Subject: Pool cleaning robot for our online shop

Hello,

We sell pool equipment online to people who own a family pool. We want our own corded robot that scrubs and filters the floor, walls and waterline of pools up to 100 square metres. We expect to sell 20,000 a year. It is a middle-priced product: cost matters, but a return costs us more than a slightly better part.

It should travel at 8 m/min, move 15 cubic metres of water an hour and filter it to 180 micron. It should hold at least 5 litres of leaves and sand, and the owner should be able to empty and rinse it in a minute without tools. Drain covers standing 15 mm proud must not stop it.

The poolside supply is already chosen. It gives 28 V DC and 150 W at most, and has its own timer and off switch. It comes with 15 m of two-core floating cable, 8 mm across, which your machine has to accept.

The robot works in chlorinated or salt water down to 3 m, for up to three hours at a time, and then dries in the sun. We need IP68. People will haul it out while it is still full of water, so allow 200 N on whatever they lift it by. They will also pull it by the cable, so allow 200 N there too, from any side.

It travels by courier. Packed, and without its cable, it should fit a space of 520 x 500 x 260 mm. Drained, it should weigh less than 10 kg. It must survive being dropped in its carton. When something wears out we would rather post a spare than take the robot back, so wearing parts should change with ordinary hand tools.

Please send us a proposal.

Regards,
Product manager

# The design

## What the pool asks for

- **Coverage.** A 321 mm brush at 8 m/min sweeps 2.6 m² a minute, so one pass over 100 m² takes 39 minutes. That leaves time for walls and overlaps.
- **Water.** 15 m³/h is 4.2 l/s.
- **Walls.** Only the pump's jet presses the robot on, so its weight under water matters more than its weight in air.
- **Handling.** 200 N at the handle may fall on one end of it, and 200 N may come sideways at the cable.

## Staying on the wall

A 70 mm outlet passes 4.2 l/s at 1.08 m/s, a thrust of 4.2 × 1.08 = 4.5 N. At a friction of 0.7 that holds about 3 N, so the flooded robot must weigh less.

I trim it to about 2 N with 1.5 litres of closed-cell foam: in the handle's bar, in the rollers and over the gearmotor. The foam lifts 1.5 × (1.0 − 0.15) × 9.81 ≈ 13 N. Without it, 15 N would need a thrust of 21 N. Thrust grows with the square of the flow and power with its cube, so the pump would need ten times the power.

Sand upsets this: 0.16 kg of it weighs 0.16 × (1 − 1/2.65) × 9.81 = 1 N under water and uses up the margin. A narrower outlet must raise the thrust; its size and the pump power have to be worked out.

## Choosing the layout

| Question | Chosen | Rejected | Why |
|---|---|---|---|
| Drive | One gearmotor for both rollers | One for each side | A second adds 0.8 kg and another sealed shaft |
| Filter | Two baskets lifted out of the top | Bag in the belly | The owner would have to turn a wet machine over |
| Dry space | One box for motors and board | Separate pods | More covers and cable seals to leak |
| Ridges | Toothed track on each side | Rollers alone | The belly would land on ridges between them |

The pump stands in the middle, with a basket before and behind it. Finned rollers of 100 mm lie 330 mm apart. The belly is 18 mm above the floor, with its screws and drain flaps sunk in, and the side covers end nearly 17 mm above it. The tracks run about 8 mm lower and meet ridges first.

## Turning two rollers with one shaft

The gearmotor gives 2 N·m at 48 rpm. Pulleys of 18 and 34 teeth turn the rollers at 25.4 rpm, which is 8.0 m/min. They give 2 × 34/18 = 3.8 N·m before losses. Traction in water can use only about (7.4 + 2) × 0.7 × 0.05 = 0.33 N·m, taking the present jet at its strongest, in the grille. The rest is for bending fins, seals and jammed leaves, which I can't calculate.

A T5 belt laid straight over the drive pulley would touch it for 8°, less than one tooth. Two idlers on its back wrap it 175°, so eight teeth share the peak pull of 2.4 / 0.0143 = 168 N. The idlers turn on eccentrics that tighten the belt and lock every 30°.

The pulley overhangs its two 6900 bearings. At a belt pull of 250 N the outer one carries 250 × 40.3/14 = 720 N, against a static rating of 1,270 N.

The tracks are elastic and 3% short, so they need no tensioner. Three toothed wheels a side carry the lower run.

## Moving and filtering the water

Two floor slots of 180 × 25 mm take the water in at about 0.46 m/s. A flap over each shuts when the pump stops and keeps the leaves in. The baskets hold about 5.5 litres together.

At 5 kPa the flow needs 0.0042 × 5,000 = 21 W. The pump motor gives 0.25 N·m at 2,800 rpm, or 73 W, so the propeller may be as poor as 29% efficient. Its tips clear the duct by 1.4 to 1.6 mm. With a basket out, fingers could reach it running, so a second grille closes the duct from below, with gaps 6.7 mm wide at most. It stands on four posts of the motor box, since the deck drops over the propeller, and lies 3 mm under the duct, which leaves room for the deck to sag. The flow it costs has to be tested.

## A handle that also steers

The bar is a float on two arms, 212 mm from their pivots. Its foam lifts 3.2 N, or 0.68 N·m about the pivots. Ball detents hold it upright with about 0.4 N·m, so on a wall the float can swing up.

Each side has three pivot holes, 22 mm apart. With one pin forward and the other back, the handle stands 6.7° askew. The float then leans the robot on the wall, and it comes down on a new heading. It leaves the factory with the handle square; the owner moves the pins with a hexagon key. Square, the robot keeps to one strip of floor; askew, one arm would slant 212 × sin 6.7° = 25 mm inward as it folds, and strike its side cover. So it travels square, and the carton also holds the 5 mm key and an instruction to set the handle askew before the first run. On a wall, too, that arm meets the cover before the float is fully up, so the robot's lean has to be tested.

For courier size, the arms fold down on to the side covers.

## Materials and processes at 20,000 a year

This volume pays for moulds, so shapes get draft, even walls, mostly of about 2.5 mm, and ribs instead of thick sections.

| Pieces | Material | Process | Reason or demand |
|---|---|---|---|
| Covers, lids, end panels, deck, handle | ASA | Injection moulding | Bears sun |
| Hull, bottom plate, lower grille | ABS | Injection moulding | Shaded; slides form the hull's side bosses |
| Side frames, impeller, cable clamp, eccentrics | PP-GF30 | Injection moulding | Stiff, takes up little water |
| Motor box and cover | PBT-GF30 | Injection moulding; box then bored | Bearings, seals and gearmotor need one axis |
| Pulleys, hubs, bushes, wheels, idlers, catches | Acetal | Injection moulding | Runs wet without grease |
| Baskets, inlets | PP | Injection moulding | Welds to the mesh |
| Meshes | Woven PP | Die cutting | Sealed into rebates |
| Inlet flaps; drain flaps | TPU; EPDM | Moulded; die-cut | Flexible |
| Brush sleeves, centre rings | TPE | Injection moulding | Soft fins strip off the slides |
| Roller tubes | PVC | Extruded, sawn | Grooves run full length |
| Floats | Foam | Sawn | Plain sections |
| Drive shaft, stub axles | 316 steel | Turned, milled, ground | Salt water |
| Pivot pins | 316 steel | Cold heading, thread rolling | Salt water |
| Board | FR4 | Etched, placed | – |

Motors, belt, tracks, bearings, seals, ball plungers, plugs and screws are bought.

## Keeping water out and power in

Each motor's shaft leaves the box past two lip seals. The box's cover squeezes a 3 mm cord into a 2.3 mm groove, by 23%, and depth presses the cover on harder.

The cable enters through a clamp whose spigot reaches through frame and hull, so a side pull doesn't hang on two screws. Inside, it ends in a keyed, sealed plug. All holes on the way pass that plug, so a finished lead can be posted as a spare. Loops in the supply and pump wires let the box's cover come down far enough to unplug them.

Normal draw is 3.4 A for the pump and 0.9 A for the drive, or 120 W. The controller limits the pump to 4 A and the drive to 1.06 A. A pump limit of 4.5 A would let the two draw 156 W, more than the supply gives.

## Building and repairing it

1. Close the motor unit and screw it into the hull, then add the bottom plate.
2. Fit the far frame, rollers, end panels and near frame.
3. Fit pulleys, belt, guide wheels and tracks.
4. Lay in deck, baskets and lids. The side covers follow and carry the lids' hinge pins.
5. Push in the cable with its clamp, then fit the handle.

## Check against the brief

| Target | Verdict |
|---|---|
| 8 m/min | 8.0 at the motor's rated speed. Not shown in the pool: the voltage lost in 15 m of cable, whose core size I must ask for, and the fins' sag have to be worked out |
| 15 m³/h | To be tested; the motor has the power at 5 kPa, but the narrower outlet and second grille need more |
| 180 micron, 5 litres | Litres met by the baskets, about 5.5. The mesh is 180 micron, but the filtering is missed: unfiltered water gets in through the deck's two 3 mm air holes and the gaps round the drive shaft's housing, the cable clamp and the baskets' inlets. The holes need mesh and the gaps seals |
| Emptying without tools | Met without tools: two catches, lids, baskets. The minute is to be tested |
| 15 mm drain covers | Side covers clear by just under 2 mm and the belly by 3; climbing, and sag of the fins, to be tested |
| Walls, waterline, 100 m² | Walls and waterline missed with over 0.16 kg of sand aboard, 100 m² with the handle square; the rest to be tested |
| 28 V, 150 W | Met with the present outlet, even if both motors reach their limits: 4 + 1.06 = 5.06 A, 142 W. The limits must hold within 5%, and their parts be chosen for that. With the narrower one, to be worked out |
| IP68 at 3 m, three hours | To be tested |
| Chlorinated water | Not shown: chlorine attacks acetal, so pulleys, bushes and wheels need a soak test, or another plastic if they fail it |
| 200 N at the handle | Pivot pin not shown: with all of it on one pin, right under its head, the thread's root bears 200 × 9.3/10.7 = 174 MPa, against a yield of about 205 for annealed 316. The stress of tightening has to be added; moulded joints to be tested |
| 200 N at the cable | To be tested |
| 520 × 500 × 260 mm | The bare robot fits: 459 × 441 × 229 folded. Packed, not shown: carton and cushions have to be designed into about 15 mm above and below |
| Under 10 kg | Budget 7.5 kg; the pieces add up nearer 8.5 kg. To be weighed |
| Carton drop | To be tested |
| Spares by hand tools | Met for baskets, handle and cable. Tracks and belt need only screwdriver, 5 mm key and 19 mm spanner, but whether the side cover's snap hooks survive its removal is to be tested. Missed for brushes: they need a side frame and a roller out, which is bench work. They must instead wrap round the tube and fasten from outside; the seam has to be worked out and its hold tested |
| Middle price | Not costed; to be priced before release |

Weak spots, all still open:

- The wall margin is about 1 N. It depends on foam density within 10% and brush density within 3%.
- One drive motor can't steer on the floor, so coverage relies on the walls, and on the owner setting the handle askew.
- The deck sags an estimated 1.1 mm at 5 kPa, and more with blocked meshes. How much more has to be worked out; if it nears the 3 mm under the duct, the deck needs deeper skirts.
- The end panels yield several millimetres to a hard push. Whether their ears then stay on the frames' pegs has to be worked out.

Still missing from the model that follows:

- Stronger jet: no release before it is in.
- Wrap-round brushes: these hold up only their own mould.
- Mesh over the deck's air holes and seals in the gaps: no release before they are in.

design.py (build123d, millimetres) builds the pieces and their assembly, and ends with product, the parts list, where each made piece names the folder of its shop programs. Its other words: bodies: what moves as one, the first standing still; joins: how the copies of a body hold; joints: a tree, each at 0 in the pose drawn; stops: copies that meet at the end of a range; couples: gears, screws, belts and cables; followers: pushed along until they touch; rolls: how it runs on the floor; cables: drawn only; order: each copy with the way it comes from, and how far; show: about six seconds of the product at work; along: threaded on before the wire is fixed; yearly: how many are made in a year; spec: the ratings, loads, sizes and flows of such a product; drives: what moves each axis. Part 1 of 3:

FILE: design.py
import functools
import math

from build123d import *

# x runs along the rollers and y along the travel. Pieces of the sides are drawn on +x, pieces of the ends on +y.

WALL = 2.5
DRAFT, FINE_DRAFT, BORE_DRAFT = 1, 0.6, 0.55
RUN = 0.3  # running play of moulded pieces, on the diameter
SMALL_PILOT, SMALL_CLEAR, SMALL_BOSS = 2.8, 3.9, 7.5  # for 3.5 thread-forming screws
LARGE_PILOT, LARGE_CLEAR, LARGE_BOSS = 3.3, 4.5, 9  # for 4.2 thread-forming screws; 4.5 clears M4 too
HEAD_WELL = 9
GATE_WELL, GATE_WELL_D = 0.7, 12  # room for a gate's scar, where another piece lies close
ROOT_R = 1.2  # in the inside corners of loaded mouldings

# Side view of the body
TOP_Z, CROWN_R, SHOULDER_R = 225.5, 900, 42
FLANK_Y, FLANK_Z, FLANK_ANGLE = 178.5, 144, 67.5
KNEE_Z, KNEE_R, SKIRT_Z, SKIRT_R, SKIRT_CORNER_Y = 118, 80, 16.5, 33.5, 203.5
SKIN_INSET = 0.7  # lids and end panels lie this far inside the covers' rims
SKIN_X = 179.2

# Rollers
ROLLER_Y, ROLLER_Z, BRUSH_D = 165, 50, 100
RING_W, RING_WALL, RING_RIBS = 26, 3, 20
TUBE_D, TUBE_WALL, TUBE_X = 54, 2, 160.5
KEY_W, KEY_DEPTH, KEYS = 9.4, 3, 2  # grooves in the tube; half a turn is 17 teeth, so the pulleys of both ends always line up
SLEEVES, SLEEVE_D, SLIT_W = 5, 59, 0.5  # on each side of a centre ring
SLEEVE_L = (TUBE_X - RING_W / 2) / SLEEVES
STRETCH = 1  # sleeves and rings are this much smaller than the tube
FINS, FIN_L, FIN_ROOT, FIN_TIP = 20, SLEEVE_L - SLIT_W, 2.8, 2
STUDS, STUD_D, STUD_TOP = 3, 3, 49
FLANGE_D = 58
HUB_X, HUB_BOSS_D, END_PLAY = TUBE_X + WALL, 15, 0.7
FLOOD_D, FLOOD_R, HUB_RIBS = 8, 15, 4  # holes in the hubs, by which the tubes fill and drain
AXLE_D, AXLE_FLAT, AXLE_SEAT, CHAMFER = 10, 3.3, 22.5, 0.5
TAP_D, TAP_DEPTH, CORE_D, CORE_DEPTH = 4, 11.5, 3.3, 14.5  # M4 in the shafts' ends
BUSH_X, BUSH_D, BUSH_FLAT, BUSH_FLANGE_D, BUSH_FLANGE_T, PRESS = HUB_X + END_PLAY, 16, 7, 23, 1.5, 0.1

# T5 belt drive
PITCH, BELT_BACK, BELT_TOOTH, PITCH_LINE = 5, 1, 1.2, 0.42
GROOVE_TOP, GROOVE_ROOT, GROOVE_DEPTH, TOOTH_ROOT, TOOTH_TIP = 3, 1.8, 1.25, 2.65, 1.8
ROLLER_TEETH, DRIVE_TEETH, GUIDE_TEETH = 34, 18, 30
PULLEY_X, BELT_LANE, PULLEY_FLANGE_T, TRACK_LANE = 179.5, 8.7, 2.8, 16.6
AXLE_L, TRACK_LANE_X = PULLEY_X - HUB_X + 2 * AXLE_SEAT, PULLEY_X + BELT_LANE + PULLEY_FLANGE_T
BELT_X, BELT_W, TRACK_X, TRACK_W = PULLEY_X + RUN, 8, TRACK_LANE_X + RUN, 16
DRIVE_Z, DRIVE_HUB_X, DRIVE_FLANGE_D, THIN_FLANGE = 74, 173, 30.6, 1.5
IDLER_Y, IDLER_Z, IDLER_D, IDLER_FLANGE_D, IDLER_X, IDLER_L = 29.5, 60, 30, 32, 179.5, 10.2
ECCENTRIC_D, THROW, THROW_ANGLE, ECCENTRIC_AF, ECCENTRIC_HEAD = 16, 1.2, -30, 19, 3
ECCENTRIC_X, ECCENTRIC_L = IDLER_X - RUN, IDLER_L + 2 * RUN
INDEX_AF, INDEX_H = 9.5, 2.5  # a hexagon at the foot of each idler's post, in a twelve-point socket of its eccentric
GUIDE_Y, GUIDE_Z, GUIDE_DROP, GUIDE_X, GUIDE_W, GUIDE_HUB_L = 80, 34.5, 0.5, TRACK_LANE_X, TRACK_LANE, 13
GUIDES, IDLER_POSTS = [(-GUIDE_Y, GUIDE_Z), (0, GUIDE_Z - GUIDE_DROP), (GUIDE_Y, GUIDE_Z)], [(IDLER_Y, IDLER_Z), (-IDLER_Y, IDLER_Z)]
GUIDE_TOP, IDLER_TOP = GUIDE_X + GUIDE_HUB_L + RUN, ECCENTRIC_X + ECCENTRIC_L + ECCENTRIC_HEAD
POST_D, POST_FOOT_D, WASHER_D, WASHER_T = 8, 12, 12, 1

# Side cover
COVER_X, SKIRT_X = 179.8, 213
RIM_X, RIM_TILT, FACE_Z, FACE_TILT = 188.5, 2.4, 100, 13
RIDGE = dict(top=202, shoulder=20, flank_y=151, angle=73)
SKIRT_TOP = [(157, FACE_Z), (231, 54)]
SKIRT_SLOPE, SKIRT_BLEND = 42, 12
RECESS_X, RECESS_BLEND = 184, 3
RECESS_FLOOR = dict(top=179, corners=[(117, 174, 8), (125, 129, 14), (111, 105, 4)])
RECESS_MOUTH = dict(top=255, corners=[(164, 237, 32), (161, 117, 14), (133, 76, 6)])
OPEN_X, OPEN_FROM_Z, OPEN_TO_Z, OPEN_R = 202, 101, 76, 24  # the rim steps out round the pulleys
TRACK_GAP_X = 208.5
POCKET_L, POCKET_H, POCKET_WALL, SEAT_X = 96, 33, 3, 187
STATION_Y, COVER_SCREW_Y = 22, 41  # the holes in the pocket: a pivot in the middle and one to each side, then the cover's screws
DECK_SCREW_Z, DECK_SCREW_X = 213, 182.3
HOOK_Y, HOOK_Z, HOOK_T, HOOK_W, HOOK_TIP, BARB = 150, 118, 2.4, 10, 4.5, 0.8

# Entry and clamp of the floating cable, on the far side
CABLE_D, CABLE_Z, CABLE_HOLE_D = 8, 128, 21.4  # the holes pass its plug
ANCHOR_Y, ANCHOR_T, CLAMP_X, CLAMP_L, CLAMP_SCREW_Y, CLAMP_LUG_H, BITE, TRUMPET_D = 21, 3, 195, 16, 9, 4, 0.4, 18
ANCHOR_SCREWS = [(s * ANCHOR_Y, CABLE_Z) for s in (1, -1)]
SOCKET_D, SOCKET_FLAT, SOCKET_NOSE, LEAD_PLUG_L = 13, 5.3, 8, 43

# Side frame
FRAME_X, FRAME_OUT = 176, 178.5
EYE_X, EYE_D = 164.4, 57
HULL_KNEE = (125.2, 95, 30)
FRAME_EDGE = [(0, 19), (130, 19), (ROLLER_Y, 24), (183, 70), (172.5, 141), (173.5, 146), (159, 181), (134, 183), (134, 200), (60, 207), (0, 207)]
FRAME_WEB = [(183, 70), (159, 131)]  # the outer face of the web over each eye
FRAME_APRON = [(114, 66), HULL_KNEE, (127.7, 180)]  # the outer face of the rib that carries the hull's end wall on
FRAME_SCREWS = [(s * y, z) for y, z in ((88, 186), (97, 38)) for s in (1, -1)]  # the lower pair lies between the belt's two runs
FRAME_CLEAR, SOCKET_SLOT = 5.3, 2  # the lower bosses locate a frame, one in a round socket and one in a long one
FRAME_RIBS_Z, FRAME_RIB_L, FRAME_RIB_H, RIB = (110, 160), 265, 7, 1.6
BRACE_H, BRACE_Y = 11, 5.5  # a rib from eye to eye, and one to each side of each idler's post, hold the idlers square against the belt's pull
INSERT_X, INSERT_HOLE_D, INSERT_L, INSERT_BOSS_D = RECESS_X - WALL, 8, 12, 15  # for M6 heat-set inserts

# Hull and bottom plate
HULL_X, HULL_Y, HULL_Z, HULL_TOP, HULL_R, HULL_DRAFT = 161, 110, 20.5, 213.5, 8, 0.75
PLATE_Z = HULL_Z - WALL
HULL_SIDE = [(HULL_Y, HULL_Z), (110.8, 58, 30), HULL_KNEE, (128.9, 220)]  # it leans out over the brushes; the baskets' rims overhang it, as ledges for the fingers
RIM_SLOPE = 5
HULL_GATE_X = 16
INTAKE_Y, INTAKE_L, INTAKE_W, THIN = 82, 180, 25, 2
THROAT_L, THROAT_W, THROAT_TOP = INTAKE_L + 2 * THIN + 1, INTAKE_W + 2 * THIN + RUN, 41  # a basket's inlet plugs into each
THROAT_LEAD, SPIGOT_LEAD = 1.5, 1.1
GUIDE_RIB_X, GUIDE_RIB_Y, GUIDE_RIB_H, GUIDE_RIB_T, GUIDE_PLAY, FUNNEL_Z, FUNNEL_ANGLE = 140, 50.5, 45, 2.4, 0.5, 54, 21  # ribs that lead a basket home
PLATE_SCREWS = [(x, y) for x in (-148, 148) for y in (-92, 0, 92)]
DRAIN_X, DRAIN_L, DRAIN_W, DRAIN_Y = 72, 60, 13, 14
DRAIN_FLAP, DRAIN_SCREW_X, DRAIN_SQUEEZE, DRAIN_Z = (74, 52, 1.5), 22, 0.2, PLATE_Z + 5.5  # the flaps lie in pockets

# Deck and catches
DECK_Z, DECK_X, DECK_Y = HULL_TOP + WALL, 176, 46
DECK_SKIRT = 32  # two unbroken skirts carry the deck from wall to wall against the pump's suction
LEDGE_W = 5  # under each basket's inner rim
AIR_GAP, AIR_HOLE_D, AIR_HOLES = 3, 3, [(55, 20), (-55, -20)]  # at the skirts' ends, and through the deck under the lids: the air leaves as the robot sinks
DUCT_D, DUCT_Z, DUCT_WALL = 70, 172, 2
GRILLE_Z, GRILLE_T, GRILLE_HUB_D, GRILLE_RINGS, SPOKES, BAR_W = 204, 3, 24, (39, 55), 18, 1.6
LUG_D, LUG_X, LUG_HOLE_X = 8, 166, 168.3
CLIP_X, CLIP_L, CLIP_W = 121, 62, 44
DECK_GROOVE_X, DECK_GROOVE_W, DECK_GROOVE_DEPTH = 156, 3, 1
HUMPS, HUMP_W, HUMP_H = ((-20, 18), (20, 18)), 12, 4.5  # middle and length of those that show between the lids
SLOT_X, SLOT_Y, SLOT_L, SLOT_W, SLOT_DEPTH = 103, 27, 64, 5, 7
CATCH_X, CATCH_T, CATCH_W, CATCH_TOP, NOSE_L, NOSE_T, CATCH_TRAVEL = 121, 3.6, 13, 229, 8.3, 2.2, 7.5
FOOT_X, FOOT_L, FOOT_W, FOOT_Z = 122, 22, 22, DECK_Z - THIN - NOSE_T
WELL_X, WELL_Z = FOOT_X - CATCH_TRAVEL / 2, FOOT_Z - RUN

# Ball plungers of 6 to 12 N in coned dimples: one holds a catch with 10 N, four hold the handle with 0.4 N m
PLUNGER_D, PLUNGER_L, PLUNGER_BOSS_D, BALL_D, DIMPLE_D, DIMPLE_DEPTH, DIMPLE_FLANK = 6, 8, 9, 5, 3.5, 0.8, 30
BALL_HEIGHT = BALL_D / 2 / math.cos(math.radians(DIMPLE_FLANK)) - DIMPLE_D / 2 * math.tan(math.radians(DIMPLE_FLANK))  # of a seated ball's centre over the face

# Lids and end panels
LID_GAP_Y, LID_NOTCH_D, LID_Z = 7, 86, DECK_Z + 0.3
HINGE_Y, HINGE_Z, HINGE_PIN_D, LID_EDGE_ANGLE, LID_OPEN, LID_STOP = 147.5, 195.8, 7, -24, 124, 128
LID_FLANGE = [(0, LID_Z), (50, LID_Z), (126, 208), (139, 201), (142, 189), (151, 189)]
LID_SEAL, LID_TAB_L = (332, 77, 89), 6  # length, width and middle of the rib that holds the basket down
LID_BLEND, LID_LUG, LID_LUG_X, LID_LUG_Y = 2, (13, 11), 163, 20
LID_VENT_X, LID_VENT_W, LID_VENT_H = 112, 5, 5.8  # notches in the lid's wall, by which its air leaves
LID_SLITS_X, LID_SLIT_W = (60, 112, 150), 1.5  # in the rib's high side: they let the basket's air out and keep its leaves in
LID_TAB_X = CATCH_X + NOSE_L - LID_TAB_L / 2
PANEL_H, PANEL_LIP, PANEL_LAND = 50.3, 8, 0.6
DENT, DENT_DEPTH = [(63, 0), (52, 18)], 0.6
EAR = [(0, 0), (1, -21), (14, -21), (41, -13), (45, 0)]  # up the panel, and out of it
EAR_PEGS, EAR_PEG_D = [(8, -14), (34, -9)], 5
PANEL_RIBS, PANEL_RIB_L, PANEL_RIB_T, PANEL_RIB_H = (23, 40), 338, 1.4, 14  # up the panel's back; they end short of the ears, so that no air stays under them

# Baskets
BASKET_Z, BASKET_WALL, BASKET_R = 42, 2.2, 4
BASKET_FLOOR, BASKET_MOUTH = (152, 58, 115), (157.5, 55, 126)  # half length, inner and outer y
CHUTE_Z, CHUTE_IN, CHUTE_R = 84, 14, 20  # below this the outer wall turns in, past the brush
BASKET_RIM = (175, DECK_Y + 0.5, 135.3)
WINDOW_BAR, CROSS_BAR_Z, WINDOW_R, MESH_T, MESH_LAP, REBATE_DRAFT = 10, 131, 2, 0.5, 3, 15
WINDOWS = {"inner": (56, 3.5, 4), "outer": (92, 14, 2), "end": (56, 3.5, 1)}  # the lowest edge, the band under the rim, and the columns
INLET_H, INLET_SPIGOT, FLAP_T, FLAP_PIN_D, FLAP_PIN_L, FLAP_KNUCKLE_D, FLAP_HEEL, FLAP_OPEN = 20, 13, 2.5, 3, 12, 7, 5.5, 70

# Handle
PIVOT_Z, ARM_L, BAR_D, ARM_FOOT_D = 184, 212, 66, 42
BAR_Z = PIVOT_Z + ARM_L
ARM_X = 204
ARM_ROWS = [(ARM_X, ARM_FOOT_D, BAR_D), (210.5, 41.6, 65.6), (220.5, 37, 53)]  # x, and the widths at pivot and bar
ARM_PANEL, ARM_PANEL_DEPTH, ARM_PANEL_SLOPE = (31, 36, 50), 5, 30  # a sunk panel: its start above the pivot, and its two widths
ARM_VENTS, ARM_VENT = [(36, 16.7), (117, 19.8)], (2.4, 8)  # in the panel's walls: above the pivot, and to each side
VENT_RELIEF = (1.1, 3.8, 4)  # how far outward, its depth and its draft
BAR_WALL, SCOOP_X, SCOOP_TOP_X, SCOOP_DEPTH, SCOOP_R, VENT_X, VENT_D = 2.6, 48, 106, 34, 25, 122, 6
FLOAT_D, FLOAT_L, SPIGOT_L = 62, 64, 12
BAR_PEG_D, BAR_PEGS = 6, [(0, -19), (0, 19)]  # hollow, so that the bar's plugs flood
FOLD, ARM_STOP = 90, 95.6  # the arms lie level, and then on the covers
ARM_HUB_D, ARM_HUB_X, ARM_HUB_T, DETENT_R = 32, SEAT_X + 0.5, 3, 11.5
PIN_D, PIN_PLAY, PIN_HEAD_D, PIN_HEAD_H, PIN_THREAD_D, PIN_THREAD_L, PIN_KEY = 8, 0.5, 12, 4, 6, 9, 5
PIN_HEAD_X = ARM_HUB_X + ARM_HUB_T + RUN

# Steering: with one pin in its front station and the other in its rear one, the handle stands askew and rocks on the pins.
# On a wall the float swings up and leans the robot by that angle, so that it walks along the waterline and comes down on a new heading.
STATIONS = [(y, PIVOT_Z) for y in (-STATION_Y, 0, STATION_Y)]
SKEW = math.degrees(math.asin(STATION_Y / (ARM_HUB_X + ARM_HUB_T / 2)))

# Floats, which trim the flooded robot to lie level and to weigh 2 N, so that it climbs walls
# They are closed-cell EVA foam of 150 kg/m3 within 10%, and the brushes and rings a TPE of 1.0 g/cm3 within 3%.
TRIM_X, TRIM_FLOAT = -100, (96, 68, 90)
ROLLER_FLOAT_X, ROLLER_FLOAT_D, ROLLER_FLOAT_L = -47, 50.5, 150

# Motor unit
BOX_Z, BOX_FROM, BOX_TO, BOX_Y, BOX_WALL, BOX_R = 38, -132, 116, 37.5, 3.5, 11.5
BOX_LOW, BOX_TOP, TOWER_FROM, TOWER_TO = 108, 148, -37, 54
BOX_MID, BOX_L = (BOX_FROM + BOX_TO) / 2, BOX_TO - BOX_FROM
BOX_FLANGE, BOX_FLANGE_T, BOX_COVER_T, BOX_PILOT = 11, 4, 4.4, 13
BOX_SCREWS = [(BOX_MID + x, s * (BOX_Y + 6.5)) for x in (-88, -44, 0, 44, 88) for s in (1, -1)] + [(x, y) for x in (BOX_FROM - 6.5, BOX_TO + 6.5) for y in (-27, 27)]
BOX_MOUNTS = [(x, s * (BOX_Y + 5)) for x in (BOX_FROM - 5, BOX_TO + 5) for s in (1, -1)]
CORD_D, CORD_GROOVE_W, CORD_GROOVE_DEPTH = 3, 3.8, 2.3
PUMP_SEAL_D, PUMP_SEAL_W, PUMP_BOSS_D, DRIVE_SEAL_D, DRIVE_SEAL_W = 19, 7, 25, 24, 5
BEARING_D, BEARING_W, BEARING_STEP_D, SPACER_L = 22, 6, 13.8, 8  # two of 6900
BEARING_SEAT_D, BEARING_JOURNAL_D = BEARING_D - 0.05, AXLE_D + 0.01  # both rings are pressed
GEARMOTOR_X, GEARMOTOR_D, GEARMOTOR_L, GEARHEAD_L, GEARMOTOR_PILOT_D, MOTOR_HOLES = 127, 52, 92, 36, 16, 16
GEARMOTOR_SEAT_D = GEARMOTOR_PILOT_D + 0.03  # bored in line with the bearings, so that the tongue runs true in the shaft's slot
MOTOR_PAD_X, BEARING_X, BEARINGS_L = 133, 140.5, 2 * BEARING_W + SPACER_L
DRIVE_SEAL_X = BEARING_X + BEARINGS_L + 0.5  # the seals stop on a shoulder, clear of the bearings
NOSE_D, NOSE_X, NOSE_PLAY, COLLAR_L = 29, DRIVE_SEAL_X + 2 * DRIVE_SEAL_W + 1, 0.8, 3  # the housing of bearings and seals, which a collar of the hull locates
SHAFT_X, SHAFT_END_X, SHAFT_HEAD_D, TONGUE_T, TONGUE_L = 130, 185.5, 13, 4, 8
SHAFT_END_D, SHAFT_FLAT, SEAL_LEAD = 9.4, 3.1, 1.5  # the seals' lips pass the flats untouched, and climb a cone
PUMP_D, PUMP_L, PUMP_PILOT_D, PUMP_SHAFT_D, PUMP_END_D, PUMP_FLAT = 63, 92, 16, 8, 6, 2.3
PUMP_Z = BOX_TOP - BOX_WALL
IMPELLER_Z, IMPELLER_D, IMPELLER_HUB_D, IMPELLER_H, IMPELLER_SEAT = 175, 67.5, 14, 20, 14
BLADES, BLADE_ANGLE, BLADE_RISE, BLADE_T = 3, 95, 12, 2.6
LOWER_GRILLE_Z, LOWER_GRILLE_D, LOWER_GRILLE_BORE = 166, 76, 12  # it lies 3 mm under the duct, as the deck sags
GRILLE_POSTS = [(x, y) for x in (-30, 30) for y in (-30, 30)]
BOX_SOCKET_X, SOCKET_WALL = TOWER_TO - 0.5, 3
BOARD_X, BOARD_Z, BOARD_L, BOARD_W, BOARD_R, BOARD_T, BOARD_HOLE_D = 72, 47, 72, 62, 4, 1.6, 3.2
BOARD_HOLES = [(x, y) for x in (-31, 31) for y in (-26, 26)]
# Three unlike plugs, JST VH and XH: the place on the board, poles, pitch, hole, width and height
PLUGS = {"supply": ((-10, -1), 2, 3.96, 1.7, 8.5, 16.5), "pump": ((-29, -12), 3, 3.96, 1.7, 8.5, 16.5), "drive": ((-29, 10), 2, 2.5, 1, 5.8, 9.8)}
DESICCANT_X, DESICCANT = -84, (56, 30, 8)

ADD, CUT, KEEP = Mode.ADD, Mode.SUBTRACT, Mode.INTERSECT
MIDDLE = [(0, 0)]


# Planes, sketches and features that the pieces share

def at_x(x):
    return Plane.YZ.offset(x)


def at_y(y):
    return Plane.XZ.offset(-y)


def at_z(z):
    return Plane.XY.offset(z)


def tan(degrees):
    return math.tan(math.radians(degrees))


def polar(r, degrees, centre=(0, 0)):
    return centre[0] + r * math.cos(math.radians(degrees)), centre[1] + r * math.sin(math.radians(degrees))


def pairs(*places):
    """Each place and its mirror image."""
    return [(s * a, b) for a, b in places for s in (1, -1)]


def mirrored(half):
    """A whole outline from its right half."""
    return [*half, *((-p[0], *p[1:]) for p in reversed(half) if p[0])]


def discs(d, places=MIDDLE, bore=0):
    with BuildSketch() as sketch:
        with Locations(*places):
            Circle(d / 2)
            if bore:
                Circle(bore / 2, mode=CUT)
    return sketch.sketch


def slabs(length, width, r=0, places=MIDDLE):
    with BuildSketch() as sketch:
        with Locations(*places):
            RectangleRounded(length, width, r) if r else Rectangle(length, width)
    return sketch.sketch


def oblong(length, width, places=MIDDLE):
    with BuildSketch() as sketch:
        with Locations(*places):
            SlotOverall(length, width)
    return sketch.sketch


def spokes(count, inner, outer, width, start=0):
    with BuildSketch() as sketch:
        with PolarLocations((inner + outer) / 2, count, start):
            Rectangle(outer - inner, width)
    return sketch.sketch


def round_corners(sketch, points):
    for a, b, *r in points:
        if r:
            fillet(sketch.vertices().sort_by_distance((a, b, 0))[0], r[0])


def outline(points, grow=0):
    """A polygon; a third number rounds that corner."""
    with BuildSketch() as sketch:
        with BuildLine():
            Polyline(*(p[:2] for p in points), close=True)
        make_face()
        round_corners(sketch, points)
        if grow:
            offset(amount=grow, kind=Kind.INTERSECTION)
    return sketch.sketch


def arched(top, corners, inset=0):
    """A symmetric outline with an arc for its top; corners run down the right side."""
    points = mirrored(corners)
    with BuildSketch() as sketch:
        with BuildLine():
            Polyline(*(p[:2] for p in points))
            ThreePointArc(points[-1][:2], (0, top), points[0][:2])
        make_face()
        round_corners(sketch, points)
        if inset:
            offset(amount=-inset, kind=Kind.INTERSECTION)
    return sketch.sketch


def flatted(d, flat, flats=1):
    """A round with one flat or two, that far from its axis."""
    with BuildSketch() as sketch:
        Circle(d / 2)
        with PolarLocations(flat + d / 2, flats):
            Rectangle(d, d, mode=CUT)
    return sketch.sketch


def hexagon(across):
    with BuildSketch() as sketch:
        RegularPolygon(across / 2, 6, major_radius=False)
    return sketch.sketch


def pad(plane, sketch, depth, draft=0, mode=ADD):
    """Extrudes a sketch from a plane; it narrows by the draft as it goes."""
    prisms = [extrude(face, abs(depth), taper=draft, mode=Mode.PRIVATE).solid() for face in sketch.faces()]
    add([plane * (prism if prism.center().Z * depth > 0 else prism.mirror(Plane.XY)) for prism in prisms], mode=mode)


def blend(sections, mode=ADD, ruled=True):
    """Lofts through (plane, sketch) sections."""
    return loft([(plane * sketch).face() for plane, sketch in sections], ruled=ruled, mode=mode)


def turned(points, mode=ADD):
    """Revolves an outline of (radius, z) about z."""
    return revolve((Plane.XZ * outline(points)).face(), Axis.Z, mode=mode)


def cone(plane, d, depth, flank):
    """Cuts a dimple, countersink or lead-in below a plane; the flank is measured from the plane."""
    r = d / 2
    with Locations(plane):
        Cone(r - depth / tan(flank), r, depth, align=(Align.CENTER, Align.CENTER, Align.MAX), mode=CUT)


def rooted(plane, sketch, depth):
    """Drafted ribs on a plane, rounded into it."""
    for face in sketch.faces():
        with BuildPart(mode=Mode.PRIVATE) as rib:
            pad(Plane.XY, face, abs(depth), FINE_DRAFT)
            pad(Plane.XY, Face(face.outer_wire().offset_2d(ROOT_R)), -RUN)
            fillet(rib.faces().filter_by(Axis.Z).sort_by(Axis.Z)[1].inner_wires()[0].edges(), RIB / 2)
        add(plane * (rib.part if depth > 0 else rib.part.mirror(Plane.XY)))


def pockets(plane, sketch, depth):
    """Cuts drafted pockets from a plane, with all their inside corners rounded."""
    for face in sketch.faces():
        rounded = face.fillet_2d(ROOT_R + 0.5, face.vertices()) if len(face.edges()) > 1 else face
        prism = extrude(rounded, abs(depth), dir=(0, 0, 1), taper=FINE_DRAFT, mode=Mode.PRIVATE).solid()
        prism = prism.fillet(ROOT_R, prism.faces().sort_by(Axis.Z)[-1].edges())
        add(plane * (prism if depth > 0 else prism.mirror(Plane.XY)), mode=CUT)


def sectors(d, hub, ribs, start=0):
    """What a hub and its ribs leave free in a bore."""
    with BuildSketch() as sketch:
        Circle(d / 2)
        add(hub, mode=CUT)
        add(spokes(ribs, 1, d, RIB, start), mode=CUT)
    return sketch.sketch


def dimple(plane):
    cone(plane, DIMPLE_D, DIMPLE_DEPTH, DIMPLE_FLANK)


# Side covers

def flank_y(z, at=FLANK_Y, angle=FLANK_ANGLE):
    return at - (z - FLANK_Z) / tan(angle)


def crown_corner(top, at=FLANK_Y, angle=FLANK_ANGLE):
    """Where the crown meets a flank."""
    z = top
    for _ in range(8):
        z = top - CROWN_R + math.sqrt(CROWN_R**2 - flank_y(z, at, angle) ** 2)
    return flank_y(z, at, angle), z


def silhouette(inset=0):
    return arched(TOP_Z, [(*crown_corner(TOP_Z), SHOULDER_R), (flank_y(KNEE_Z), KNEE_Z, KNEE_R), (SKIRT_CORNER_Y, SKIRT_Z, SKIRT_R)], inset)


def arch(top, shoulder, flank_y_at, angle, inset):
    return arched(top, [(*crown_corner(top, flank_y_at, angle), shoulder), (flank_y(ROLLER_Z, flank_y_at, angle), ROLLER_Z)], inset)


def leaning(x, tilt):
    """A plane through x at the height of the skirt's top, leaning inward above it."""
    up = Vector(-math.sin(math.radians(tilt)), 0, math.cos(math.radians(tilt)))
    return Plane(Vector(x, 0, FACE_Z) - up * FACE_Z, x_dir=(0, 1, 0), z_dir=Vector(0, 1, 0).cross(up))


@functools.cache
def cover_body(wall=0):
    """The cover as a solid; with a wall, the room inside it."""
    inset, back = 0.4 * wall, COVER_X - 5
    rim = arch(TOP_Z, SHOULDER_R, FLANK_Y, FLANK_ANGLE, inset - 3)
    ridge = arch(RIDGE["top"], RIDGE["shoulder"], RIDGE["flank_y"], RIDGE["angle"], inset)
    with BuildPart() as skirt:
        spread = (SKIRT_X - back) * tan(SKIRT_SLOPE) - inset
        pad(at_x(back - wall), outline(mirrored([*SKIRT_TOP, (SKIRT_TOP[1][0], -SKIRT_R)]), spread), SKIRT_X - back, SKIRT_SLOPE)
        fillet([e for e in skirt.faces().sort_by(Axis.X)[-1].edges() if ROLLER_Z < e.center().Z < FACE_Z - 5], SKIRT_BLEND - wall)
    with BuildPart() as body:
        blend([(at_x(back - wall), rim), (leaning(RIM_X - wall, RIM_TILT), rim), (leaning(SKIRT_X - wall, FACE_TILT), ridge)])
        add(skirt.part)
        pad(at_x(back), silhouette(wall), SKIRT_X - wall - back, FINE_DRAFT, KEEP)
        with BuildPart(mode=CUT) as recess:
            blend([(at_x(RECESS_X - wall), arched(**RECESS_FLOOR, inset=-inset)), (at_x(SKIRT_X + 1 - wall), arched(**RECESS_MOUTH, inset=-inset))])
            if not wall:
                fillet(recess.faces().sort_by(Axis.X)[0].edges(), RECESS_BLEND)
                pad(at_x(RECESS_X - 1), oblong(POCKET_L + 2 * POCKET_WALL + 3, POCKET_H + 2 * POCKET_WALL + 3, [(0, PIVOT_Z)]), 20, 4, CUT)
        pad(at_x(RECESS_X - wall), oblong(POCKET_L + 2 * wall, POCKET_H + 2 * wall, [(0, PIVOT_Z)]), 20, -DRAFT, CUT)
        # The pocket's floor has a facet for each station, square to the handle's axis there
        knee, rise, height = SEAT_X * tan(SKEW / 2), SEAT_X - RECESS_X + 1, POCKET_H + 2 - 2 * inset
        facets = mirrored([(knee, SEAT_X - wall), (knee + rise / tan(SKEW), SEAT_X - rise - wall)])
        pad(at_z(PIVOT_Z - height / 2), outline([(x, y) for y, x in facets]), height)
    return body.part


def cover_back():
    """All that lies behind the cover's rim: it steps out round the pulleys, and lets the track pass underneath."""
    with BuildPart() as back:
        edge = [(COVER_X, 300), (COVER_X, OPEN_FROM_Z, OPEN_R), (OPEN_X, OPEN_TO_Z, OPEN_R), (OPEN_X, -50), (100, -50), (100, 300)]
        pad(at_y(300), outline(edge), 600)
        pad(at_x(OPEN_X - 1), slabs(2 * ROLLER_Y + 10, 2 * SKIRT_R + 30, places=[(0, SKIRT_Z - SKIRT_R)]), TRACK_GAP_X - OPEN_X + 1, 30)
    return back.part


def panel_plane():
    """The end panel's outer face: its y runs up the flank, and its z outward."""
    normal = Vector(0, *polar(1, 90 - FLANK_ANGLE))
    return Plane(Vector(0, FLANK_Y, FLANK_Z) - normal * SKIN_INSET, x_dir=(-1, 0, 0), z_dir=normal)


def on_panel(up, out):
    point = panel_plane().from_local_coords((0, up, out))
    return point.Y, point.Z


COVER_SCREWS, HOOKS = pairs((COVER_SCREW_Y, PIVOT_Z)), pairs((HOOK_Y - HOOK_T / 2, HOOK_Z))
DETENTS = [(0, PIVOT_Z + s * DETENT_R) for s in (1, -1)]


@functools.cache
def make_side_cover():
    top_screw, hinges, floor_back = [(0, DECK_SCREW_Z)], pairs((HINGE_Y, HINGE_Z)), RECESS_X - WALL
    with BuildPart() as cover:
        add(cover_body())
        add(cover_body(WALL), mode=CUT)
        add(cover_back(), mode=CUT)
        with BuildPart():  # hooks, bosses and hinge pins
            pad(at_x(FRAME_OUT), slabs(HOOK_T, HOOK_W, places=HOOKS), SKIRT_X - FRAME_OUT, -FINE_DRAFT)
            pad(at_x(FRAME_X), discs(HINGE_PIN_D - 0.1, hinges), COVER_X - FRAME_X, -FINE_DRAFT)
            pad(at_x(COVER_X), discs(HINGE_PIN_D + 2.5, hinges), 10, -FINE_DRAFT)
            pad(at_x(COVER_X), discs(HEAD_WELL + 4, top_screw), 10, -DRAFT)
            pad(at_x(INSERT_X), discs(PIN_D + 4, STATIONS), 5, -DRAFT)
            add(cover_body(WALL / 2), mode=KEEP)
        tip, catch = FRAME_X - HOOK_TIP, FRAME_X - 0.1
        hook = [(FRAME_OUT, HOOK_T), (FRAME_OUT, BARB), (catch, BARB), (catch, 0), (catch - 0.6, 0), (tip, BARB + 0.6), (tip, HOOK_T - 0.1)]
        for s in (1, -1):
            pad(at_z(HOOK_Z - HOOK_W / 2), outline([(x, s * (HOOK_Y - y)) for x, y in hook]), HOOK_W)
        pad(at_x(FRAME_OUT), discs(HEAD_WELL + 3, COVER_SCREWS), floor_back - FRAME_OUT)
        pad(at_x(FRAME_X), discs(HINGE_PIN_D / 2, hinges), 7, DRAFT, CUT)
        for seat, places in ((DECK_SCREW_X, top_screw), (FRAME_OUT + WALL, COVER_SCREWS)):
            pad(at_x(seat), discs(HEAD_WELL - 1, places), 10, -DRAFT, CUT)
            pad(at_x(seat), discs(SMALL_CLEAR, places), -WALL, mode=CUT)
        pad(at_x(SEAT_X), discs(PIN_D + 0.2, STATIONS), -10, mode=CUT)
        for skew in (-SKEW, 0, SKEW):
            for place in DETENTS:
                dimple(Plane(Rot(0, 0, skew) * at_x(SEAT_X).location * Pos(place)))
    return cover.part


def make_socket_cover():
    """The far cover, drilled for the cable's clamp"""
    with BuildPart() as cover:
        add(make_side_cover())
        pad(at_x(RECESS_X), discs(math.ceil(CABLE_HOLE_D), [(0, CABLE_Z)]), -WALL, mode=CUT)
        pad(at_x(RECESS_X), discs(math.ceil(SMALL_CLEAR), ANCHOR_SCREWS), -WALL, mode=CUT)
    return cover.part


def make_cable_clamp():
    """One of two like halves, which bite into the cable and lead it out through a trumpet. Their spigot takes its side pull into frame and hull"""
    r, spigot, mouth, bite = CABLE_D / 2 + 0.2, CABLE_HOLE_D / 2 - 0.2, TRUMPET_D / 2, CABLE_D / 2 - BITE
    start, flange, throat = hull_x(CABLE_Z) - WALL, RECESS_X + ANCHOR_T / 2, CLAMP_X + CLAMP_L / 2
    bites = [(CLAMP_X + 5 * k + x, y) for k in (-1, 0, 1) for x, y in ((-1.2, r), (-0.3, bite), (0.3, bite), (1.2, r))]
    inside = [(start, spigot - THIN), (RECESS_X - 1, spigot - THIN), (RECESS_X, r), *bites, (throat + 3, r, 6), (SKIRT_X, mouth)]
    outside = [(SKIRT_X, mouth + THIN), (SKIRT_X - 1.5, mouth + THIN), (throat + 1.5, r + WALL, 4), (flange, r + WALL), (flange, spigot), (start + CHAMFER, spigot), (start, spigot - CHAMFER)]
    lug, pilot = [(CLAMP_X, CLAMP_SCREW_Y)], [(CLAMP_X, -CLAMP_SCREW_Y)]
    with BuildPart() as clamp:
        pad(at_x(RECESS_X), outline(mirrored([(ANCHOR_Y + 6, 0), (ANCHOR_Y + 5.8, 6, 2), (spigot, spigot + 3, 4)])), ANCHOR_T)
        pad(Plane.XY, slabs(ANCHOR_T, 3 * ANCHOR_Y, places=[(flange, 0)]), CABLE_HOLE_D, FINE_DRAFT, KEEP)
        pad(Plane.XY, discs(SMALL_BOSS + 1, lug), CLAMP_LUG_H, DRAFT)
        pad(Plane.XY, discs(SMALL_BOSS, pilot), 10, DRAFT)
        pad(at_x(RECESS_X), discs(2 * r + 1), throat - RECESS_X, mode=CUT)
        revolve(outline(inside + outside).face(), Axis.X, 180)
        pad(at_x(RECESS_X), discs(SMALL_CLEAR, pairs((ANCHOR_Y, 0))), ANCHOR_T, mode=CUT)
        pad(at_z(CLAMP_LUG_H), discs(SMALL_BOSS - 0.3, lug), 10, -DRAFT, CUT)
        pad(Plane.XY, discs(SMALL_CLEAR, lug), CLAMP_LUG_H, mode=CUT)
        pad(Plane.XY, discs(SMALL_PILOT, pilot), 10, BORE_DRAFT, CUT)
    return clamp.part


# Frames, hull and bottom plate

def make_side_frame():
    eyes, inner, outer, seat = pairs((ROLLER_Y, ROLLER_Z)), at_x(FRAME_X), at_x(FRAME_OUT), FRAME_X - BUSH_X - BUSH_FLANGE_T
    plate, (lower_rib, upper_rib) = outline(mirrored(FRAME_EDGE)) + discs(EYE_D, eyes), FRAME_RIBS_Z
    with BuildPart() as frame:
        pad(inner, plate, WALL)
        with BuildPart():
            rooted(inner, discs(EYE_D, eyes), EYE_X - FRAME_X)
            for s in (1, -1):
                for face in (FRAME_WEB, FRAME_APRON):
                    rooted(inner, outline([(s * y, *rest) for y, *rest in face] + [(s * (y - WALL), *rest) for y, *rest in face[::-1]]), EYE_X - FRAME_X + 0.4)
            pad(outer, plate, EYE_X - FRAME_OUT, mode=KEEP)
        pockets(at_x(EYE_X), discs(EYE_D - 2 * WALL + 0.4, eyes), FRAME_X - EYE_X)
        # Seats, ribs and posts
        pad(inner, discs(BUSH_D + 2 * WALL, eyes), -seat, FINE_DRAFT)
        for eye in eyes:
            pad(inner, Pos(eye) * spokes(6, BUSH_D / 2 + 1, EYE_D / 2 - 1.5, RIB), 1 - seat, FINE_DRAFT)
        rooted(inner, slabs(FRAME_RIB_L, RIB, places=[(0, z) for z in FRAME_RIBS_Z]), -FRAME_RIB_H)
        rooted(inner, slabs(2 * FRAME_SCREWS[0][0] - 12, RIB, places=[(0, PIVOT_Z)]), -FRAME_RIB_H)
        rooted(inner, slabs(RIB, 42, places=[(y, upper_rib + 21) for y, z in STATIONS]), -FRAME_RIB_H)
        rooted(inner, slabs(2 * ROLLER_Y - EYE_D + THIN, RIB, places=[(0, ROLLER_Z)]), -BRACE_H)
        rooted(inner, slabs(RIB, lower_rib - ROLLER_Z, places=[(y + s * BRACE_Y, (lower_rib + ROLLER_Z) / 2) for y, z in IDLER_POSTS for s in (1, -1)]), -BRACE_H)
        pad(inner, discs(INSERT_BOSS_D, STATIONS), INSERT_X - INSERT_L - 1 - FRAME_X, DRAFT)
        pad(inner, discs(SMALL_BOSS, COVER_SCREWS + ANCHOR_SCREWS), -FRAME_RIB_H - 1, DRAFT)
        pad(inner, oblong(LARGE_BOSS + 4 + SOCKET_SLOT, LARGE_BOSS + 4, FRAME_SCREWS[-1:]) + discs(LARGE_BOSS + 4, FRAME_SCREWS[-2:-1]), -2)
        pad(inner, oblong(LARGE_BOSS + 0.4 + SOCKET_SLOT, LARGE_BOSS + 0.4, FRAME_SCREWS[-1:]) + discs(LARGE_BOSS + 0.4, FRAME_SCREWS[-2:-1]), -2, mode=CUT)
        pad(inner, discs(EAR_PEG_D, pairs(*(on_panel(*peg) for peg in EAR_PEGS))), -5, DRAFT)
        pad(outer, discs(INSERT_BOSS_D, STATIONS), INSERT_X - FRAME_OUT, DRAFT)
        pad(outer, discs(SMALL_BOSS, ANCHOR_SCREWS), RECESS_X - WALL - FRAME_OUT, DRAFT)
        pad(outer, discs(POST_FOOT_D, GUIDES), GUIDE_X - RUN - FRAME_OUT, DRAFT)
        pad(outer, discs(ECCENTRIC_D + 6, IDLER_POSTS), ECCENTRIC_X - FRAME_OUT)
        for post in IDLER_POSTS:
            pad(at_x(ECCENTRIC_X), Pos(post) * hexagon(INDEX_AF), INDEX_H)
        pad(at_x(GUIDE_X - RUN), discs(POST_D, GUIDES), GUIDE_TOP - GUIDE_X + RUN, FINE_DRAFT)
        pad(at_x(ECCENTRIC_X), discs(POST_D, IDLER_POSTS), IDLER_TOP - RUN - ECCENTRIC_X, FINE_DRAFT)  # short, so that the screw clamps the eccentric
        pad(inner, discs(POST_FOOT_D - 2 * WALL, GUIDES), GUIDE_X - FRAME_X - 3, DRAFT, CUT)
        pad(at_x(GUIDE_TOP), discs(SMALL_PILOT, GUIDES), -20, mode=CUT)
        pad(at_x(IDLER_TOP), discs(SMALL_PILOT, IDLER_POSTS), -20, mode=CUT)
        for eye in eyes:
            pad(at_x(BUSH_X + BUSH_FLANGE_T), Location(eye, -90) * flatted(BUSH_D, BUSH_FLAT), 15, BORE_DRAFT, CUT)
        for d, places in ((BUSH_D + 2, [(0, DRIVE_Z)]), (CABLE_HOLE_D, [(0, CABLE_Z)]), (INSERT_HOLE_D, STATIONS), (FRAME_CLEAR, FRAME_SCREWS), (SMALL_PILOT, COVER_SCREWS + ANCHOR_SCREWS)):
            pad(at_x(INSERT_X), discs(d, places), -20, mode=CUT)
        pad(outer, slabs(HOOK_T + 1, HOOK_W + 0.6, places=pairs((HOOK_Y - BARB + 0.1 - (HOOK_T + 1) / 2, HOOK_Z))), -WALL, mode=CUT)
    return frame.part


def rim_z(y):
    """The hull's top edge, on which the baskets' rims lie."""
    return HULL_TOP - (y - DECK_Y) * tan(RIM_SLOPE)


def above_rim(lift=0):
    with BuildPart() as space:
        pad(at_x(-250), outline(mirrored([(DECK_Y, HULL_TOP + lift), (200, rim_z(200) + lift), (200, 300)])), 500)
    return space.part


def hull_x(z):
    return HULL_X + (z - HULL_Z) * tan(HULL_DRAFT)


def uprights(builder):
    return [edge for edge in builder.edges() if abs(edge.tangent_at().Z) > 0.5]


def window_edges(builder, z):
    """The edges of all that pierces a level face, or stands on it."""
    face = builder.faces().filter_by(Axis.Z).filter_by_position(Axis.Z, z - RUN, z + RUN).sort_by(SortBy.AREA)[-1]
    return [edge for wire in face.inner_wires() for edge in wire.edges()]


def hull_body(wall=0):
    with BuildPart() as body:
        pad(at_x(-FRAME_X), outline(mirrored(HULL_SIDE), -wall), 2 * FRAME_X)
        pad(at_y(FLANK_Y), outline(mirrored([(HULL_X - wall, HULL_Z), (hull_x(HULL_TOP + 10) - wall, HULL_TOP + 10)])), 2 * FLANK_Y, mode=KEEP)
        fillet(uprights(body), HULL_R - wall)
        if wall == WALL:
            fillet(body.faces().sort_by(Axis.Z)[0].edges(), ROOT_R)
    return body.part


def basket_funnel():
    """The room that the guide ribs leave to a basket: close round its floor, and flaring above."""
    plays = [(z, GUIDE_PLAY + max(0, z - FUNNEL_Z) * tan(FUNNEL_ANGLE)) for z in (BOX_Z - BOX_COVER_T - 1, FUNNEL_Z, FUNNEL_Z + GUIDE_RIB_H)]
    return well([(z, *(v + s * play for v, s in zip(basket_at(z), (1, -1, 1)))) for z, play in plays])


def make_hull():
    floor, mount_top, drive = at_z(HULL_Z + WALL), BOX_Z - BOX_COVER_T, [(0, DRIVE_Z)]
    with BuildPart() as ribs:
        rooted(floor, slabs(GUIDE_RIB_T, HULL_Y, places=pairs((GUIDE_RIB_X, GUIDE_RIB_Y + HULL_Y / 2))), GUIDE_RIB_H)
        rooted(floor, slabs(22, GUIDE_RIB_T, places=pairs((HULL_X, INTAKE_Y))), GUIDE_RIB_H)
        add(basket_funnel(), mode=CUT)
        add(hull_body(WALL / 2), mode=KEEP)
    with BuildPart() as hull:
        add(hull_body())
        for s in (1, -1):  # bosses for the frames and the drive's collar
            pad(at_x(s * (HULL_X - 1)), discs(LARGE_BOSS + 0.2, FRAME_SCREWS), s * (FRAME_X - HULL_X + 1), FINE_DRAFT)
        pad(at_x(-HULL_X), discs(NOSE_D + NOSE_PLAY + 2 * WALL, drive), -COLLAR_L, DRAFT)
        add(hull_body(WALL), mode=CUT)
        add(above_rim(), mode=CUT)
        # The floor, its windows, ribs and bosses
        with PolarLocations(0, 2):
            add(ribs.part)
        pad(floor, discs(LARGE_BOSS + 0.5, BOX_MOUNTS), mount_top - HULL_Z - WALL, DRAFT)
        pad(floor, discs(SMALL_BOSS + 0.5, PLATE_SCREWS), 10, DRAFT)
        pad(floor, slabs(THROAT_L + 5.5, THROAT_W + 5.5, 5, [(0, INTAKE_Y), (0, -INTAKE_Y)]), -WALL, mode=CUT)
        pad(floor, drain_pockets(WALL + RUN), -WALL, mode=CUT)
        chamfer(window_edges(hull, HULL_Z), 1)
        pad(at_z(HULL_Z), discs(LARGE_PILOT, BOX_MOUNTS), mount_top - HULL_Z, mode=CUT)
        pad(at_z(HULL_Z), discs(SMALL_PILOT, PLATE_SCREWS), mount_top - HULL_Z, mode=CUT)
        for s in (1, -1):
            pad(at_x(s * FRAME_X), discs(LARGE_PILOT, FRAME_SCREWS), -s * 20, mode=CUT)
        pad(at_x(-FRAME_X), discs(NOSE_D + NOSE_PLAY, drive), 20, mode=CUT)
        pad(at_x(FRAME_X), discs(CABLE_HOLE_D, [(0, CABLE_Z)]), -20, mode=CUT)
    return hull.part


DRAIN_HOLES = pairs((DRAIN_SCREW_X, 0))
DRAIN_SCREWS = pairs(*((DRAIN_X + x, y) for x, y in DRAIN_HOLES))


def drain_pockets(grow=0):
    return slabs(DRAIN_FLAP[0] + 2 + 2 * grow, DRAIN_FLAP[1] + 2 + 2 * grow, 5 + grow, pairs((DRAIN_X, 0)))

def make_bottom_plate():
    """Two intake slots with their throats, and four drain ports in two pockets"""
    intakes, under, roof = [(0, INTAKE_Y), (0, -INTAKE_Y)], at_z(PLATE_Z), at_z(DRAIN_Z + WALL)
    with BuildPart() as plate:
        pad(under, slabs(2 * HULL_X, 2 * HULL_Y, HULL_R), WALL)
        chamfer(plate.faces().sort_by(Axis.Z)[0].edges(), 1.5)
        pad(at_z(HULL_Z), slabs(THROAT_L + 5, THROAT_W + 5, 5, intakes), THROAT_TOP - HULL_Z, FINE_DRAFT)
        pad(under, slabs(THROAT_L + 0.6, THROAT_W + 0.6, 3, intakes), BASKET_Z, FINE_DRAFT, CUT)
        chamfer([edge for face in plate.faces().group_by(Axis.Z)[-1] for edge in face.inner_wires()[0].edges()], THROAT_LEAD)
        pad(at_z(HULL_Z), drain_pockets(WALL), DRAIN_Z + WALL - HULL_Z, DRAFT)
        fillet(window_edges(plate, HULL_Z), ROOT_R)
        pad(under, drain_pockets(), DRAIN_Z - PLATE_Z, DRAFT, CUT)
        fillet(plate.edges().filter_by_position(Axis.Z, DRAIN_Z - RUN, DRAIN_Z + RUN), RIB / 2)
        pad(roof, slabs(DRAIN_L, DRAIN_W, 3, pairs((DRAIN_X, DRAIN_Y), (DRAIN_X, -DRAIN_Y))), -WALL, mode=CUT)
        pad(roof, discs(SMALL_BOSS, DRAIN_SCREWS), 5, DRAFT)
        pad(under, discs(SMALL_PILOT, DRAIN_SCREWS), 15, mode=CUT)
        cone(Plane((HULL_GATE_X, 0, HULL_Z)), GATE_WELL_D, GATE_WELL, 30)
        pad(under, discs(SMALL_CLEAR, PLATE_SCREWS), WALL, mode=CUT)
        for place in PLATE_SCREWS:
            cone(Plane((*place, PLATE_Z), z_dir=(0, 0, -1)), SMALL_BOSS, WALL, 45)
    return plate.part


def make_drain_flap():
    """Sucked shut while the pump runs; its wings fall open when the robot is lifted out"""
    with BuildPart() as flap:
        pad(Plane.XY, slabs(*DRAIN_FLAP[:2], 5), DRAIN_FLAP[2])
        pad(Plane.XY, discs(SMALL_CLEAR, DRAIN_HOLES), DRAIN_FLAP[2], mode=CUT)
    return flap.part


# Deck, catches, lids and end panels

def deck_recesses():
    """For the catch plates, the lids' tongues and the catches' feet: size, places and floor."""
    return [((CLIP_L + 0.6, CLIP_W + 0.6, 2), pairs((CLIP_X, 0)), DECK_Z - THIN), ((SLOT_L, SLOT_W, 1), pairs((SLOT_X, SLOT_Y), (SLOT_X, -SLOT_Y)), DECK_Z - SLOT_DEPTH),
            ((FOOT_L + CATCH_TRAVEL, FOOT_W + RUN, 0), pairs((WELL_X, 0)), WELL_Z)]


def make_deck():
    top, under, r = at_z(DECK_Z), at_z(HULL_TOP), DUCT_D / 2
    ledge_x = hull_x(HULL_TOP) - WALL - 2 * RUN
    with BuildPart() as deck:
        pad(under, slabs(2 * DECK_X, 2 * DECK_Y), WALL)
        pad(at_z(HULL_TOP - WALL), slabs(2 * (ledge_x - AIR_GAP), THIN, places=[(0, s * (DECK_Y - THIN / 2)) for s in (1, -1)]), WALL - DECK_SKIRT, FINE_DRAFT)
        for s in (1, -1):
            edge = DECK_Y + LEDGE_W
            ledge = [(DECK_Y - THIN, HULL_TOP), (DECK_Y, HULL_TOP), (edge, rim_z(edge)), (edge, HULL_TOP - WALL), (DECK_Y - THIN, HULL_TOP - WALL)]
            pad(at_x(-ledge_x), outline([(s * y, z) for y, z in ledge]), 2 * ledge_x)
            for y, z in ((DECK_Y - THIN, HULL_TOP), (DECK_Y, HULL_TOP - WALL)):  # the skirt's roots
                fillet(deck.edges().filter_by(Axis.X).sort_by_distance((0, s * y, z))[0], ROOT_R)
        pad(under, discs(PLUNGER_BOSS_D + 1, pairs((WELL_X, 0))), WELL_Z - PLUNGER_L - THIN - HULL_TOP, DRAFT)
        for (length, width, corner), places, floor in deck_recesses():
            pad(under, slabs(length + 2 * THIN, width + 2 * THIN, corner + THIN, places), floor - THIN - HULL_TOP, DRAFT)
        for size, places, floor in deck_recesses():
            pad(at_z(floor), slabs(*size, places), DECK_Z - floor, -FINE_DRAFT, CUT)
        scars = [(s * (CATCH_X - CATCH_TRAVEL / 2), s * FOOT_W / 2) for s in (1, -1)]  # the catches' gates run here
        pad(at_z(WELL_Z), slabs(CATCH_TRAVEL + 4, 2 * GATE_WELL + RUN, 0.5, scars), DECK_Z - THIN - WELL_Z, -FINE_DRAFT, CUT)
        pad(at_z(DECK_Z - THIN), slabs(2 * GATE_WELL + RUN, GATE_WELL_D / 2, 0.5, pairs((CLIP_X + CLIP_L / 2, 0))), THIN, -FINE_DRAFT, CUT)  # and those of their plates lie here
        pad(at_z(WELL_Z - PLUNGER_L), discs(PLUNGER_D - PRESS, pairs((WELL_X, 0))), PLUNGER_L, -BORE_DRAFT, CUT)
        pad(top, slabs(DECK_GROOVE_W, CLIP_W, 1, pairs((DECK_GROOVE_X, 0))), -DECK_GROOVE_DEPTH, mode=CUT)
        pad(top, discs(AIR_HOLE_D, AIR_HOLES), -WALL, mode=CUT)
        for s in (1, -1):
            pad(at_x(s * LUG_X), discs(LUG_D, [(0, DECK_SCREW_Z)]), s * (COVER_X - LUG_X))
            pad(at_x(s * LUG_X), slabs(LUG_D, WALL, places=[(0, DECK_SCREW_Z + WALL / 2)]), s * (DECK_X - LUG_X))
            pad(at_x(s * COVER_X), discs(SMALL_PILOT, [(0, DECK_SCREW_Z)]), s * (LUG_HOLE_X - COVER_X), mode=CUT)
        # The duct, with its grille
        pad(top, discs(DUCT_D + 2), -WALL, mode=CUT)
        turned([(r + 0.4, DUCT_Z, 0.8), (r, GRILLE_Z), (r, GRILLE_Z + GRILLE_T), (r + 0.3, DECK_Z, 1.5), (r + 3, DECK_Z), (r + 3, HULL_TOP), (r + DUCT_WALL + 0.4, DUCT_Z, 0.8)])
        pad(at_z(GRILLE_Z), discs(GRILLE_HUB_D), GRILLE_T)
        for d in GRILLE_RINGS:
            pad(at_z(GRILLE_Z), discs(d + BAR_W, bore=d - BAR_W), GRILLE_T)
        pad(at_z(GRILLE_Z), spokes(SPOKES, GRILLE_HUB_D / 2 - 1, r + 1, BAR_W), GRILLE_T)
    return deck.part


def make_catch_plate():
    """Shuts the catch into its well."""
    with BuildPart() as plate:
        pad(Plane.XY, slabs(CLIP_L, CLIP_W, 2), THIN)
        for x, length in HUMPS:
            pad(at_z(THIN), slabs(length, HUMP_W, 2, [(x, 0)]), HUMP_H, DRAFT)
            pad(Plane.XY, slabs(length - 2 * THIN, HUMP_W - 2 * THIN, 0.5, [(x, 0)]), HUMP_H, DRAFT, CUT)
        pad(Plane.XY, slabs(CATCH_T + CATCH_TRAVEL + 1, CATCH_W + 0.6, 0.5, [(CATCH_X - CLIP_X - CATCH_TRAVEL / 2, 0)]), THIN, mode=CUT)
    return plate.part


def make_catch():
    """Its nose slides over a tab on each lid. The origin is under the knob."""
    nose = LID_Z + WALL + 0.05 - FOOT_Z
    with BuildPart() as catch:
        pad(Plane.YZ, slabs(CATCH_W - 0.4, NOSE_T, places=[(0, nose + NOSE_T / 2)]), NOSE_L, FINE_DRAFT)
        chamfer(catch.faces().sort_by(Axis.X)[-1].edges().sort_by(Axis.Z)[0], 1)
        for s in (1, -1):
            pad(Plane.YZ, outline(mirrored([(CATCH_W / 2, 1), (CATCH_W / 2, CATCH_TOP - FOOT_Z, CATCH_W / 2 - 0.5)])), s * CATCH_T / 2)
            pad(Plane.YZ, slabs(FOOT_W, NOSE_T, places=[(0, NOSE_T / 2)]), s * FOOT_L / 2 + FOOT_X - CATCH_X, FINE_DRAFT)
        for travel in (0, CATCH_TRAVEL):  # locked and free
            dimple(Plane((WELL_X - CATCH_X + travel, 0, 0), z_dir=(0, 0, -1)))
    return catch.part


def lid_body(wall=0):
    foot = HINGE_Z - 10
    with BuildSketch() as plan:
        with Locations((0, LID_GAP_Y + wall)):
            Rectangle(2 * (SKIN_X - wall), FLANK_Y, align=(Align.CENTER, Align.MIN))
        Circle(LID_NOTCH_D / 2 + wall, mode=CUT)
    with BuildPart() as body:
        pad(at_z(foot), plan.sketch, TOP_Z - foot, FINE_DRAFT)
        pad(at_x(-SKIRT_X), silhouette(SKIN_INSET + wall), 2 * SKIRT_X, mode=KEEP)
        if not wall:
            fillet([e for e in body.edges() if e.bounding_box().min.Z > DECK_Z and e.bounding_box().max.Y < DECK_Y], LID_BLEND)
    return body.part


def below_lid():
    edge = [polar(r, LID_EDGE_ANGLE, (HINGE_Y, HINGE_Z)) for r in (6, 12)]
    with BuildPart() as space:
        pad(at_x(-250), outline([(-50, LID_Z), *LID_FLANGE[1:], *edge, (250, edge[1][1]), (250, 100), (-50, 100)]), 500)
    return space.part


def make_lid():
    length, width, middle = LID_SEAL
    with BuildPart() as lid:
        add(lid_body())
        add(lid_body(WALL), mode=CUT)
        add(below_lid(), mode=CUT)
        with BuildPart():
            pad(at_z(TOP_Z), slabs(length + RIB, width + RIB, 5, [(0, middle)]), -22, FINE_DRAFT)
            pad(at_z(TOP_Z), slabs(length - RIB - 0.4, width - RIB - 0.4, 3, [(0, middle)]), -22, -FINE_DRAFT, CUT)
            add(above_rim(BASKET_WALL), mode=KEEP)
            pad(at_z(HULL_TOP), slabs(LID_SLIT_W, 2 * WALL, places=pairs(*((x, middle - width / 2) for x in LID_SLITS_X))), TOP_Z - HULL_TOP, FINE_DRAFT, CUT)
            pad(at_z(LID_Z), slabs(*LID_LUG, 2, pairs((LID_LUG_X, LID_LUG_Y))), TOP_Z - LID_Z, -FINE_DRAFT)
            pad(at_z(LID_Z), slabs(LID_LUG[0] - 2 * RIB, LID_LUG[1] - 2 * RIB, 0.5, pairs((LID_LUG_X, LID_LUG_Y))), TOP_Z - LID_Z, FINE_DRAFT, CUT)
            pad(at_z(TOP_Z), slabs(SLOT_L - 20, RIB + 0.2, places=pairs((SLOT_X, SLOT_Y))), DECK_Z - 4 - TOP_Z, FINE_DRAFT)
            add(lid_body(WALL / 2), mode=KEEP)
        pad(at_z(LID_Z), slabs(LID_VENT_W, 2 * WALL + 2, places=pairs((LID_VENT_X, LID_GAP_Y + WALL / 2))), LID_VENT_H, DRAFT, CUT)
        pad(at_z(LID_Z), slabs(LID_TAB_L, LID_GAP_Y + 1, places=pairs((LID_TAB_X, LID_GAP_Y / 2 + 1))), WALL)
        pad(at_x(-SKIRT_X), discs(HINGE_PIN_D + RUN, [(HINGE_Y, HINGE_Z)]), 2 * SKIRT_X, mode=CUT)
    return lid.part


def make_end_panel():
    """Drawn flat, its face at z = 0."""
    section = [(0, 0, 0.5), (PANEL_H, 0), (PANEL_H, -PANEL_LAND), (PANEL_H - WALL + PANEL_LAND, -WALL), (0, -WALL)]
    with BuildPart() as panel:
        pad(at_x(-SKIN_X), outline(section), 2 * SKIN_X)
        pad(at_z(-WALL), slabs(2 * FRAME_X - 2, THIN, places=[(0, THIN / 2)]), WALL - PANEL_LIP, DRAFT)
        rooted(at_z(-WALL), slabs(PANEL_RIB_L, PANEL_RIB_T, places=[(0, up) for up in PANEL_RIBS]), -PANEL_RIB_H)
        with BuildPart():  # ears
            pad(at_z(-WALL), slabs(WALL, PANEL_H, places=pairs((FRAME_X - WALL / 2, PANEL_H / 2))), -PANEL_H / 2, FINE_DRAFT)
            pad(at_x(-SKIN_X), outline(EAR), 2 * SKIN_X, mode=KEEP)
        pad(at_x(-SKIN_X), discs(EAR_PEG_D + 0.1, EAR_PEGS), 2 * SKIN_X, mode=CUT)
        pad(Plane.XY, outline(mirrored([(DENT[0][0] + 1, -2), (*DENT[1], 5)])), -DENT_DEPTH, mode=CUT)
    return panel.part


# Baskets

def basket_at(z, chute=True):
    """Half length, inner and outer y of the basket's outside at that height."""
    t = (z - BASKET_Z) / (DECK_Z - BASKET_Z)
    x, y0, y1 = (a + (b - a) * t for a, b in zip(BASKET_FLOOR, BASKET_MOUTH))
    return x, y0, y1 - chute * CHUTE_IN * max(0, CHUTE_Z - z) / (CHUTE_Z - BASKET_Z)
